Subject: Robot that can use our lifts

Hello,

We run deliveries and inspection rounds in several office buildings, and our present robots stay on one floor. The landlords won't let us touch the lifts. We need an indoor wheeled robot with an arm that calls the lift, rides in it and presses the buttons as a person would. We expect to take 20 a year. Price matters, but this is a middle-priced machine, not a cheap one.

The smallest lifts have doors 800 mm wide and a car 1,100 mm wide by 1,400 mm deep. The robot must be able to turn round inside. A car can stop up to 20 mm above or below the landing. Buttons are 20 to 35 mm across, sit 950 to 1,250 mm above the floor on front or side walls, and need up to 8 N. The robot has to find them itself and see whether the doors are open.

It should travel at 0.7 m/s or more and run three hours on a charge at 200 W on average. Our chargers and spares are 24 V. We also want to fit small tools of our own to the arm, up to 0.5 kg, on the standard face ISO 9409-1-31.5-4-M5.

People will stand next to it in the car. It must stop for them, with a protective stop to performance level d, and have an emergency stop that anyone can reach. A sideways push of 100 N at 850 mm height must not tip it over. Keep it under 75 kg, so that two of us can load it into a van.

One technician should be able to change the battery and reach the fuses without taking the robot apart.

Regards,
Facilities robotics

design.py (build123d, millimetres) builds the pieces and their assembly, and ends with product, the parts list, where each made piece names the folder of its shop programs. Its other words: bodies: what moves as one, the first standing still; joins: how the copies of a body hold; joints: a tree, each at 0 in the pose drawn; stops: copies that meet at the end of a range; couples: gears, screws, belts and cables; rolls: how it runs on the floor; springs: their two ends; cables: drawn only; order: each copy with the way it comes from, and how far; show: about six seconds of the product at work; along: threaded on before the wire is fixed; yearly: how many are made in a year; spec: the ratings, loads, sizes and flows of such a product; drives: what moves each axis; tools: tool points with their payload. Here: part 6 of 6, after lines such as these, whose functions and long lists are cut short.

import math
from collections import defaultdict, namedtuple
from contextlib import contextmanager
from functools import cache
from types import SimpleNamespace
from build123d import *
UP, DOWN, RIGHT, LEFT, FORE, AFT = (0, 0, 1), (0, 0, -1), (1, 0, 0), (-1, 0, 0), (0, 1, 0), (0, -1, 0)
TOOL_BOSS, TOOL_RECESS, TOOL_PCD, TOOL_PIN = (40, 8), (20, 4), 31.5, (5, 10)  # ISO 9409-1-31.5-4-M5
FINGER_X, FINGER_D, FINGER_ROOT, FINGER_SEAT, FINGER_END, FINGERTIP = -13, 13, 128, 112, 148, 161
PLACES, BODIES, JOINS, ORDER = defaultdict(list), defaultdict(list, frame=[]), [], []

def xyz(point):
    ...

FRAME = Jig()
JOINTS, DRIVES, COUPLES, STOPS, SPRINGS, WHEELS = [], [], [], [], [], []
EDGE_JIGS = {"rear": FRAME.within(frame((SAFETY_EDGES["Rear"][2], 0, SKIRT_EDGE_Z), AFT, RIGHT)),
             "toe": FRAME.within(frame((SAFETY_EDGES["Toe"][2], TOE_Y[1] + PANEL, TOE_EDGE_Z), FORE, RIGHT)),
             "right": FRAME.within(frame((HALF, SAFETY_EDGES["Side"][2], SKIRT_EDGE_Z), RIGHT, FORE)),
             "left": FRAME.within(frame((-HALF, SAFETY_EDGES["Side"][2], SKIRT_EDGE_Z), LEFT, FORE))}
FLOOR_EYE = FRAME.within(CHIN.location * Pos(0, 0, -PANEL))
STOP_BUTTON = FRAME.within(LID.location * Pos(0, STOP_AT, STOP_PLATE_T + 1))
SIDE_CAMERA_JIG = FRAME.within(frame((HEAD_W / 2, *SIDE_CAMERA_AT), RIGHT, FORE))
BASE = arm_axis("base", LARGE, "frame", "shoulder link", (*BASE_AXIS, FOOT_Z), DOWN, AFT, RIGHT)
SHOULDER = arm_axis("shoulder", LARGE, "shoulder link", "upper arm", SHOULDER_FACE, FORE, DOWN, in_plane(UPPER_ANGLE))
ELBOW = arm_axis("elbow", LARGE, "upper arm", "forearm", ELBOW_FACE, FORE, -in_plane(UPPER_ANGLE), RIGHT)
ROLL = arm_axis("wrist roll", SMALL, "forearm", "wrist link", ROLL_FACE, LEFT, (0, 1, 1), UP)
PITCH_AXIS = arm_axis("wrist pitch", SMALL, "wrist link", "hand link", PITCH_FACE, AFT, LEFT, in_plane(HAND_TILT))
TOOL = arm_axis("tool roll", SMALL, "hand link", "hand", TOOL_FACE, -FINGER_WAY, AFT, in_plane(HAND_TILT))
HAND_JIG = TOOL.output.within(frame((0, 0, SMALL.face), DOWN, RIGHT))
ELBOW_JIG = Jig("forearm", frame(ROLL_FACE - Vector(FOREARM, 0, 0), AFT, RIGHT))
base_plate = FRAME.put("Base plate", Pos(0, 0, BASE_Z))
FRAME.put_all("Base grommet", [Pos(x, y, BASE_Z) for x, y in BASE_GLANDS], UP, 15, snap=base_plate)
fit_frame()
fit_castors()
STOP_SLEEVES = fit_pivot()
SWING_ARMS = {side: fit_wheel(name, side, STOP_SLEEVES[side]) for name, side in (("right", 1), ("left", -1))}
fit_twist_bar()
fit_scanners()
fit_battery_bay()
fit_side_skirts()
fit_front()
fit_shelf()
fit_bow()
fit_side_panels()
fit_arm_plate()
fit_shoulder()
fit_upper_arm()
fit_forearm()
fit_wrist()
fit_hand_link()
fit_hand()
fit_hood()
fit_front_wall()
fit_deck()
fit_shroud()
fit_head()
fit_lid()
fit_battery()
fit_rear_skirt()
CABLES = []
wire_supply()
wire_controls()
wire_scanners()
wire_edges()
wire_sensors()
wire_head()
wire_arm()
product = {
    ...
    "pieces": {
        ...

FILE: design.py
        "Cap screw M8x25": {"bought": "ISO4762 M8x25"},
        "Cap screw M8x50": {"bought": "ISO4762 M8x50"},
        "Countersunk screw M2.5x10": {"bought": "ISO10642 M2.5x10"},
        "Countersunk screw M2x6": {"bought": "ISO10642 M2x6"},
        "Countersunk screw M3x10": {"bought": "ISO10642 M3x10"},
        "Countersunk screw M4x12": {"bought": "ISO10642 M4x12"},
        "Countersunk screw M6x20": {"bought": "ISO10642 M6x20"},
        "Countersunk screw M8x25": {"bought": "ISO10642 M8x25"},
        "Countersunk screw M2.5x8": {"bought": "ISO10642 M2.5x8"},
        "Countersunk screw M2x8": {"bought": "ISO10642 M2x8"},
        "Countersunk screw M8x20": {"bought": "ISO10642 M8x20"},
        "Set screw M2x3": {"bought": "ISO4026 M2x3"},
        "Set screw M3x5": {"bought": "ISO4026 M3x5"},
        "Tapping screw 2.2x13": {"bought": "TAPPING 2.2x13"},
        "Tapping screw 2.9x13": {"bought": "TAPPING 2.9x13"},
        "Tapping screw 2.9x25": {"bought": "TAPPING 2.9x25"},
        "Tapping screw 2.9x9.5": {"bought": "TAPPING 2.9x9.5"},
    },
    "bodies": dict(BODIES),
    "joins": JOINS,
    "joints": JOINTS,
    "stops": STOPS,
    "couples": COUPLES,
    "springs": SPRINGS,
    "drives": DRIVES,
    "tools": [{"on": "Fingertip-1", "at": xyz(HAND_JIG.point(FINGER_X, 0, FINGERTIP)), "payload_kg": 0.5}],
    "rolls": {"along": list(FORE), "wheels": WHEELS},
    # Rails: battery 24 V, 40 A fuse, isolator and power board on 2 x 6 mm2 and 41 A terminals. Every cable carries its own return. From the board:
    #   drives 24 V 30 A on 2 x 4 mm2 through two 32 A contactors in series, to the wheel driver (20 A at peak torque) and to the arm's 10 A fuse;
    #   converters 24 V 7.5 A, giving the computer 19 V 4.7 A, and its sensor ports 12 V 2.5 A and 5 V 6 A; safety relay and scanner 1 A; fans 1 A; brake release 3 A.
    # Charging: socket, charge relay and 15 A fuse join the battery ahead of the isolator, so the robot charges while it is switched off and dead.
    #   The plug's pilot contact pulls the relay in: the socket is dead without it, and with it the relay's NC contact holds the safety relay off.
    # Wheels: each gear motor, with its brake and encoder, hangs on one channel of the wheel driver (15 A peak) by an orange hybrid cable.
    #   While the release button is held, it feeds the driver's brake release input from ahead of the contactors, and a stopped robot can be pushed.
    # Arm: the arm controller feeds a bus (24 V 10 A, CAN) from joint board to joint board, on two 0.5 mm2 cores and two contacts a pole.
    #   All six joints at rated torque and speed draw 9.5 A; the controller holds the sum to 10 A, ramps the bus up and takes what the motors give back.
    #   It also stops the arm where its moment about the base axis, toward the robot's right side, comes to 13 N m.
    #   The PTFE cores lie loose, with no jacket, so that they take the twist; their crimped contacts go through the liners before they go into the plugs.
    #   Each board drives its motor (8 A peak, red lead of 3 x 0.5 mm2), holds its brake pin up (blue lead), and reads its code wheel and its output magnet.
    #   The wrist joints have no brakes: their boards short the motor windings when the power fails.
    #   The last board ends the CAN line, and passes the bus on to the load cell's amplifier and to the wrist camera, which reports only positions.
    # Stop: the button's two self-monitoring NC contacts, the safety scanner's two OSSD outputs, the four safety edges (all on yellow cables) and the reset button go to
    #   the safety relay, which also feeds that scanner. It tells wheel driver and arm controller to brake at once (yellow cables), and drops both
    #   contactors 0.5 s later: wheels and arm are dead, and all five brakes close. The wheel driver's cable brings it both encoders: by them it picks the
    #   scanner's field (none at rest; 0.8 m ahead at full speed, with 150 for feet), and trips if the robot backs or swings its tail at over 0.3 m/s.
    # Computer: CAN to wheel driver and arm controller (blue); a port each for the four scanners, by which it steers and stops short, for floor camera,
    #   hand camera, inertial unit and loudspeaker, and by the two white cables up the mast for depth camera and router.
    #   The side camera and four antenna jacks hang on the router.
    # Fans: both on the power board's fan terminal.
    "cables": CABLES,
    "order": ORDER,
    "show": [
        {"move": {"roll": 300}, "seconds": 1.2},
        {"move": {"shoulder": 100}, "seconds": 1.2},
        {"move": {"shoulder": 120, "elbow": 170, "wrist pitch": 60}, "seconds": 1.6},
        {"move": {"base": 90, "shoulder": 125, "elbow": 222, "wrist roll": 40, "wrist pitch": 110, "tool roll": 90}, "seconds": 1.2},
        {"move": {"shoulder": 142, "elbow": 205, "wrist roll": 0, "wrist pitch": 122}, "seconds": 0.7},
        {"move": {"shoulder": 146, "elbow": 200, "wrist pitch": 123, "finger": 5}, "seconds": 0.4},
        {"move": {"shoulder": 128, "elbow": 220, "wrist pitch": 121, "finger": 0}, "seconds": 0.6},
    ],
    "spec": {"grams": 60000, "volts": 24, "watts": 200, "run_hours": 3, "mates": [["Tool flange-1", f"PCD {TOOL_PCD}"]]},
}
